**45° elbow with CF75 flanges for ultra-high-vacuum lines**

**Who needs it and why**
- Builders of vacuum systems need to turn a line by 45° between chambers, valves, pumps and gauges.
- The neighbours at both ends are fixed, and their bolt holes stand at any angle. The elbow must aim in any direction and still bolt up at both ends, by hand, with no change to the neighbours.

**Must fit**
- CF75 (4-5/8 in) ports: 117.3 mm outside, ten M8 or 5/16-24 bolts on a 102.3 mm circle.
- Copper gasket, 91.45 mm outside, 2 mm thick, in a 91.6 mm recess. The port's knife edge is 85.2 mm across, with its tip 0.65 mm behind the face and a 20° outer flank; ours must match.
- Stocked bolt sets, which suit flanges 19 to 21 mm thick.

**Size and mass**
- Port axes 45° ±1° apart.
- At most 110 mm from the crossing of the axes to either face.
- Clear bore at least 65 mm throughout.
- At most 2.6 kg, so that one person can hold it while starting the bolts.

**Loads and duty**
- Sealing takes about 350 N per mm of knife edge. Installers tighten each bolt to 30 N m.
- Vacuum inside, atmosphere outside, with a factor of at least 4 against collapse.
- Baked at up to 450 °C.

**Vacuum**
- Pressure down to 10⁻¹³ mbar.
- Helium leakage below 2 × 10⁻¹¹ mbar l/s.
- Each bolted joint can be leak tested from outside.

**Volume and cost**
- 400 elbows a year.
- Works cost at most €200 each, without gaskets and bolts.

The designer's answer:

**What the brief comes down to**

The gasket sets the main load: 350 N/mm × π × 85.2 mm = 94 kN at each end. Ten bolts at 30 N m give about 10 × 30 / (0.2 × 0.008) = 188 kN, so the flange faces can close and the surplus passes from face to face. The atmosphere adds only 1 bar on the outside. Everything that faces the vacuum must be bare, pore-free metal without trapped gas.

**Turning the line through 45°**

1. **One bent tube.** A mitre of two straight tubes would be short and cheap to cut, but it adds a third vacuum seam, deep inside the bore. A bought butt-weld elbow has no straight ends for the flanges, so it needs extra tube pieces and two more seams. A bend leaves only the two flange seams.

2. **3 in tube, 76.2 mm outside.** A 2.5 in tube is 63.5 mm outside and misses the 65 mm bore at once. A 3.5 in tube, at 88.9 mm, leaves only 1.35 mm a side within the 91.6 mm recess, too little for the turning flange of decision 5 to pull on.

3. **Wall 1.6 mm, a stock size.** The bore is 73.0 mm. Stretching at the outside of the bend can thin the wall to about 1.33 mm. A long tube of that wall collapses at E/(4(1−ν²)) × (t/r)³ = 53,000 MPa × (1.33/37.3)³, or about 24 bar. A 3 mm wall would add 0.44 kg and take the elbow to 2.74 kg, over the limit.

4. **Bend radius 190.5 mm, or 2.5 diameters.** The bend then starts 78.9 mm from the crossing, level with the back of the flange, so the flange sits on straight tube. The faces stand 99.5 mm from the crossing. Three diameters with the same ends would need 115 mm. Two diameters would fit, but would thin and flatten the tube more.

**Aiming it when the holes do not line up**

5. **Both flanges turn.** Ten holes let a fixed flange aim only in steps of 36°, up to 18° from the wanted direction. One turning flange would free one end only, and both neighbours are fixed. Each flange is therefore two pieces: an insert welded to the tube, which carries the knife edge, and a loose bolt ring around it.

6. **The ring pulls by a rear rib.** The rib bears on the insert's back, 12 mm behind the front face. With the ring forward, its 91.6 mm bore stands proud of the insert and becomes the recess that centres the gasket. The insert is 91.3 mm across, which gives 0.3 mm of running play.

7. **Flange 20.6 mm thick, near the top of the allowed range.** This leaves 8.6 mm for the rib. The load acts about 3.95 mm inside the rib's root, so bending is 94,000 / (π × 91.6) × 3.95 × 6 / 8.6² = 105 MPa. My limit is 0.6 of yield, or about 300 MPa at 450 °C for the steel of decision 10. A 19 mm flange with the same seat would have a 7 mm rib at about 158 MPa. The steel would bear that, but the thinner ring would also be weaker beside the bolt holes, where it has least to spare.

8. **No retaining spring.** A wire spring could hold each ring forward, but it costs a part and two grooves. The cost aim decides against it. A loose ring can slide straight back 16.9 mm and then follow the bend. A 15° taper, 5 mm long, on the insert's back lifts it on again: taper, chamfer and play catch 1.34 + 0.2 + 0.15 = 1.69 mm of sag. I estimate the sag at 1.2 mm if a hand keeps the ring from tipping.

**Keeping trapped gas out of the vacuum**

9. **Sockets welded from inside.** An outside weld would leave the socket's crevice open to the vacuum, where it releases gas slowly. An inside weld leaves the crevice open to air. The tube's end meets a shoulder 6.5 mm behind the front face. The insert's 74.6 mm bore leaves 0.8 mm of the tube's end standing as the corner to fuse.

10. **Two steels.** Tube and inserts are 304L, whose low carbon suits welding. The rings are age-hardened A286: they are not welded and stay outside the gasket, in air. The estimated 360 MPa beside the bolt holes asks for a yield of at least 360 / 0.6 = 600 MPa. 304 has 205 MPa cold and roughly 115 MPa at 450 °C; A286 keeps about 500 MPa there, which allows 0.6 × 500 = 300 MPa. That is enough for the rib but not beside the holes, so the rings' alloy must still change. A286 expands nearly as 304L does, so the bake hardly changes the ring's play. The dearer bar must still be costed against the €200.

11. **Two leak-check grooves in each ring.** They are 2.4 mm wide and 0.7 mm deep, midway between holes. The gasket's rim reaches 1 mm into each flange, so helium sprayed into a groove gets to it.

**Making 400 a year**

The cost aim and the volume rule out forging dies: 800 rings and 800 inserts would have to pay for them, and the forgings would still need turning. Castings risk pores through the knife edge.

- **Tube:** bent over a mandrel with long ends for the clamp, then trimmed. Each end is sized until a 76.5 mm ring gauge goes on, then faced and chamfered. This asks for one radius and straight ends, here 14.1 mm long. The tube is tumbled matte.
- **Inserts:** turned from heavy tube. The socket side comes first. The knife edge is cut last, with soft jaws on the outside land, so it is never gripped. A 0.3 mm radius at its foot leaves room for the tool's nose.
- **Rings:** sawn from 120 mm A286 bar, bought age-hardened so that no heat treatment follows, then bored and turned in two chuckings, with seat, thrust face and front face in one. Holes and grooves are then milled in one set-up. The 8.4 mm holes clear both bolt types.
- **Bought with the installation:** gaskets, bolts, nuts and washers.

**Putting it together**

1. Degrease, wash, rinse and dry all five pieces.
2. Slide both rings onto the tube, ribs toward the bend. They cannot go on later, because the inserts are wider than the 78 mm rib bore.
3. Seat an insert on each end and clamp the assembly in a 45° fixture that shields the knife edges. 
4. TIG weld both seams from inside, without filler, under argon.
5. Draw the rings forward and check that they turn.
6. Clean, leak test with helium, inspect the edges, cap and bag.

**Check against the brief**

The elbow can't be released as drawn: the rings need a stronger alloy than A286 beside their bolt holes, and the cost must be worked out with it.

| Target | Verdict |
|---|---|
| CF75 fit, flange 19 to 21 mm | Met: port sizes matched, 20.6 mm thick; at the inside of the bend, 50 mm bolts can enter only from the neighbour's side |
| Axes 45° ±1° | Drawn at 45°; to be tested after welding |
| Reach at most 110 mm | Met: 99.5 mm at both ends |
| Bore at least 65 mm | Met: 73.0 mm nominal; bead and flattening would have to take 8 mm |
| At most 2.6 kg | Met: tube 0.53 + inserts 2 × 0.17 + rings 2 × 0.72 = 2.3 kg |
| Any direction, by hand | Both rings turn fully; play after weld distortion to be tested |
| Sealing load and 30 N m | Rib met by estimate: 105 MPa, against a limit of 300 MPa even when hot. Not met beside the holes: the bolts pull about 9.3 mm outside the rib's load, and this twist bends the ring with 94,000 × 9.3 / (2π) = 139,000 N mm. The section through a hole has a modulus of about 387 mm³ at the front face, which gives about 360 MPa. The rings need a stronger alloy; then to be tested |
| Collapse factor of 4 | Met: about 24 |
| Bake at 450 °C | Not met by estimate: the rings keep a yield of about 500 MPa, which allows 0.6 × 500 = 300 MPa, less than the 360 MPa beside the holes. They need an alloy that keeps at least 600 MPa; then to be tested |
| 10⁻¹³ mbar and leak rate | To be tested; every elbow is leak tested |
| Leak test from outside | Met: two grooves in each ring |
| €200 | Not costed; stock tube and bar, no dies and no springs serve it, but two ring blanks 23 mm long take about 4.1 kg of A286, which is much dearer than 304 and slower to cut; the stronger alloy now needed must be priced in its place |

**Weak spots I accept**

- Only (102.3 − 8.4 − 91.6) / 2 = 1.15 mm of metal stands between each hole and the recess. I estimate 360 MPa beside the holes, above 304's yield of 205 MPa and above the 300 MPa that I allow A286 when hot. Contact at the flange's rim may relieve this once the faces meet, but I don't count on it. The port's sizes fix the section's width, and the full 21 mm of thickness would still leave about 346 MPa, so the rings' alloy must change. Age-hardened nickel alloy 718 is strong enough, but it expands less than 304L and would lose about half the ring's play in the bake.
- A ring that slides back bares the knife edge. The caps must stay on until fitting, and a nicked edge usually scraps the elbow.
- Stainless on stainless can gall, so the rings are turned only while slack.
- The elbow has no rating for pressure from inside.

design.py (build123d, millimetres) builds the pieces and their assembly, and ends with product, the parts list, where each made piece names the folder of its shop programs. Its other words: bodies: what moves as one, the first standing still; joins: how the copies of a body hold; joints: a tree, each at 0 in the pose drawn; stops: copies that meet at the end of a range; order: each copy with the way it comes from, and how far; show: about six seconds of the product at work; stands: false if it is held, hung or bolted down; slack: loose by nature, but captive; part_of: the larger machine; yearly: how many are made in a year; spec: the ratings, loads, sizes and flows of such a product.

FILE: design.py
"""45 degree ultra-high-vacuum elbow with two rotatable CF75 (4-5/8 in) flanges."""
from math import radians, sqrt, tan

from build123d import *


STEEL = "stainless steel 304L"  # all that is welded
RING_STEEL = "stainless steel A286"  # age-hardened, to stay strong through the bake; not welded

# Tube: 3 in vacuum tube
TUBE_D = 76.2
WALL = 1.6
ANGLE = 45
BEND_R = 2.5 * TUBE_D
REACH = 99.5  # from the crossing of the port axes to each front face
GAUGE_D = 76.5  # each end is sized round after bending until this ring gauge goes on

# CF75 face (ISO 3669), for a 2 mm copper gasket; all depths count from the ring's front face
FLANGE_D = 117.3
FLANGE_T = 20.6
BOLT_CIRCLE = 102.3
BOLTS = 10
BOLT_HOLE = 8.4  # clears M8 and 5/16-24
RECESS_D = 91.6
KNIFE_D = 85.2
KNIFE_DEPTH = 0.65
OUTER_FLANK = 20  # degrees to the face
INNER_FLANK = 60  # degrees to the face
FLOOR_DEPTH = 1.2

# Insert
BORE_D = 74.6  # leaves half of the tube's end standing, as the corner that is fused
SHOULDER_DEPTH = 6.5  # the weld seam; its bead is left undrawn
SOCKET_D = 76.6  # takes the sized end of the 3 in tube
SEAT_DEPTH = 12  # the insert's back, on which the rib bears
LEAD_IN = 15  # degrees to the axis, of both tapers at the back
SOCKET_LEAD = 2.5  # draws a tube end that is still oval into the socket
RING_LEAD = 5  # lifts a hanging ring onto a land too short to wedge it
PLAY = 0.3  # in the ring, with room for weld distortion
FOOT_R = 0.3  # at the foot of the knife edge

# Bolt ring
RIB_D = 78  # clears the tube where bending leaves it oval
RIB_ROOT_R = 0.4
RIB_CHAMFER = 0.4  # on both edges that ride on the tube
GROOVE_W = 2.4
GROOVE_DEPTH = 0.7
RIM_CHAMFER = 0.5
EDGE_BREAK = 0.2
LEFT_TURN, RIGHT_TURN = -35, 9

TUBE_BORE = TUBE_D - 2 * WALL
LEG = REACH - SHOULDER_DEPTH
TANGENT = BEND_R * tan(radians(ANGLE / 2))
INSERT_D = RECESS_D - PLAY
FLANK_DEPTH = KNIFE_DEPTH + (INSERT_D - KNIFE_D) / 2 * tan(radians(OUTER_FLANK))
FOOT_D = KNIFE_D - 2 * (FLOOR_DEPTH - KNIFE_DEPTH) / tan(radians(INNER_FLANK))
BACK_D = INSERT_D - 2 * RING_LEAD * tan(radians(LEAD_IN))
MOUTH_D = SOCKET_D + 2 * SOCKET_LEAD * tan(radians(LEAD_IN))
HOLES = PolarLocations(BOLT_CIRCLE / 2, BOLTS, start_angle=180 / BOLTS)

# An unbolted ring slides straight back this far; from there it tilts and follows the bend
BEND_CLEARS = sqrt((BEND_R - TUBE_D / 2) ** 2 - (BEND_R - RIB_D / 2) ** 2)
SLIDE = round(REACH - TANGENT + BEND_CLEARS - FLANGE_T + RIB_CHAMFER, 1)

CROSSING = Vector(0, 0, FLANGE_D / 2)
LEFT_AXIS = Vector(-1, 0, 0).rotate(Axis.Z, ANGLE / 2)
RIGHT_AXIS = Vector(1, 0, 0).rotate(Axis.Z, -ANGLE / 2)
LEFT = Plane(CROSSING + LEFT_AXIS * REACH, x_dir=(0, 0, 1), z_dir=LEFT_AXIS)
RIGHT = Plane(CROSSING + RIGHT_AXIS * REACH, x_dir=(0, 0, 1), z_dir=RIGHT_AXIS)


def make_tube():
    """Mandrel-bent tube whose short straight ends are sized round; origin where the port axes cross."""
    with BuildPart() as tube:
        with BuildLine() as path:
            FilletPolyline(LEFT_AXIS * LEG, (0, 0, 0), RIGHT_AXIS * LEG, radius=BEND_R)
        with BuildSketch(Plane(LEFT_AXIS * LEG, x_dir=(0, 0, -1), z_dir=LEFT_AXIS)):
            Circle(TUBE_D / 2)
            Circle(TUBE_BORE / 2, mode=Mode.SUBTRACT)
        sweep(path=path.wire())
        chamfer([end.outer_wire().edge() for end in tube.faces().filter_by(GeomType.PLANE)], EDGE_BREAK)
    return tube.part


def make_insert():
    """Knife edge, land for the ring and tube socket; origin in the flange's front plane."""
    with BuildPart() as insert:
        with BuildSketch(Plane.XZ) as section:
            foot = (FOOT_D / 2, -FLOOR_DEPTH)
            with BuildLine():
                Polyline(
                    (BORE_D / 2, -FLOOR_DEPTH),
                    foot,
                    (KNIFE_D / 2, -KNIFE_DEPTH),
                    (INSERT_D / 2, -FLANK_DEPTH),
                    (INSERT_D / 2, RING_LEAD - SEAT_DEPTH),
                    (BACK_D / 2, -SEAT_DEPTH),
                    (MOUTH_D / 2, -SEAT_DEPTH),
                    (SOCKET_D / 2, SOCKET_LEAD - SEAT_DEPTH),
                    (SOCKET_D / 2, -SHOULDER_DEPTH),
                    (BORE_D / 2, -SHOULDER_DEPTH),
                    close=True,
                )
            make_face()
            fillet(section.vertices().sort_by_distance(foot)[0], FOOT_R)
        revolve(axis=Axis.Z)
    return insert.part


def make_bolt_ring():
    """Ring that turns on the insert and draws it in by a rear rib; origin in the front face."""
    with BuildPart() as ring:
        with BuildSketch():
            Circle(FLANGE_D / 2)
        extrude(amount=-FLANGE_T)
        chamfer(ring.edges().filter_by(GeomType.CIRCLE), RIM_CHAMFER)

        # Seat for insert and gasket, ending at the rib
        CounterBoreHole(RIB_D / 2, RECESS_D / 2, SEAT_DEPTH)
        rib, recess = ring.edges().filter_by(GeomType.CIRCLE).group_by(SortBy.RADIUS)[:2]
        root, mouth = recess.sort_by(Axis.Z)
        chamfer(mouth, EDGE_BREAK)
        chamfer(rib, RIB_CHAMFER)
        fillet(root, RIB_ROOT_R)

        with Locations(HOLES.locations):
            Hole(BOLT_HOLE / 2)
        chamfer(ring.edges(Select.LAST).filter_by(GeomType.CIRCLE), EDGE_BREAK)

        # Two opposed leak-check grooves, midway between holes
        with BuildSketch():
            Rectangle(FLANGE_D, GROOVE_W)
        extrude(amount=-GROOVE_DEPTH, mode=Mode.SUBTRACT)
    return ring.part


if __name__ == "__main__":
    tube, insert, bolt_ring = make_tube(), make_insert(), make_bolt_ring()
    assembly = Compound(children=[
        Location(CROSSING) * tube,  # Tube-1
        Location(LEFT) * insert,  # Insert-1
        Location(RIGHT) * insert,  # Insert-2
        Location(LEFT) * Rot(Z=LEFT_TURN) * bolt_ring,  # Bolt ring-1
        Location(RIGHT) * Rot(Z=RIGHT_TURN) * bolt_ring,  # Bolt ring-2
    ])

ENDS = [("left", LEFT, "Insert-1", "Bolt ring-1"), ("right", RIGHT, "Insert-2", "Bolt ring-2")]

product = {
    "name": "45 degree CF75 elbow with rotatable flanges",
    "yearly": 400,
    "pieces": {
        "Tube": {"folder": "tube", "material": STEEL, "finish": "matte stainless steel"},
        "Insert": {"folder": "insert", "material": STEEL, "finish": "bright stainless steel"},
        "Bolt ring": {"folder": "bolt_ring", "material": RING_STEEL, "finish": "bright stainless steel"},
    },
    "bodies": {"elbow": ["Tube-1", "Insert-1", "Insert-2"],
               "left ring": ["Bolt ring-1"], "right ring": ["Bolt ring-2"]},
    # Degreased, TIG welded from inside without filler, cleaned again and helium leak tested
    "joins": [[insert, "Tube-1", "weld"] for _, _, insert, _ in ENDS],
    # Each ring turns all round until clamped by ten bolts, which like the gasket come with the installation.
    # Slid back off its insert, it hangs loose on the tube by its rib, captive between the two inserts.
    # It has no rear stop and runs on round the bend; only the straight slide is given
    "joints": [{"name": side, "type": "turn-slide", "on": "elbow", "moves": f"{side} ring",
                "at": list(port.origin), "axis": list(port.z_dir), "range": [-SLIDE, 0], "slack": True}
               for side, port, _, _ in ENDS],
    "stops": [{"joint": f"{side}.slide", "at": 0, "between": [ring, insert]} for side, _, insert, ring in ENDS],
    "order": [
        {"put": ["Tube-1"]},
        *[{"put": [ring], "from": list(port.z_dir), "travel": 30} for _, port, _, ring in ENDS],
        *[{"put": [insert], "from": list(port.z_dir), "travel": 30} for _, port, insert, _ in ENDS],
    ],
    "show": [
        {"move": {"left.slide": -SLIDE, "right.slide": -SLIDE}, "seconds": 1.5},
        {"move": {"left.turn": 180, "right.turn": -180}, "seconds": 3},
        {"move": {"left.slide": 0, "right.slide": 0}, "seconds": 1.5},
    ],
    "stands": False,  # in use it is bolted between two ports
    "part_of": "ultra-high-vacuum line",
    "spec": {
        "mates": [[ring, "CF75 flange", list(port.origin), list(port.z_dir)] for _, port, _, ring in ENDS],
        "vacuum": ["Tube-1", "Insert-1", "Insert-2"],
        "mbar": 1e-13,
        "bake_c": 450,
        "range_c": [-200, 450],
        "grams": 2300,
        # In "loads" and "flows" the 1 bar is the atmosphere, which presses from outside
        "loads": [{"in": "Tube-1", "bar": 1}],
        "flows": [{"of": "vacuum", "bar": 1, "bore": 72,
                   "in": list(LEFT.offset(-SHOULDER_DEPTH).origin), "out": list(RIGHT.offset(-SHOULDER_DEPTH).origin)}],
    },
}
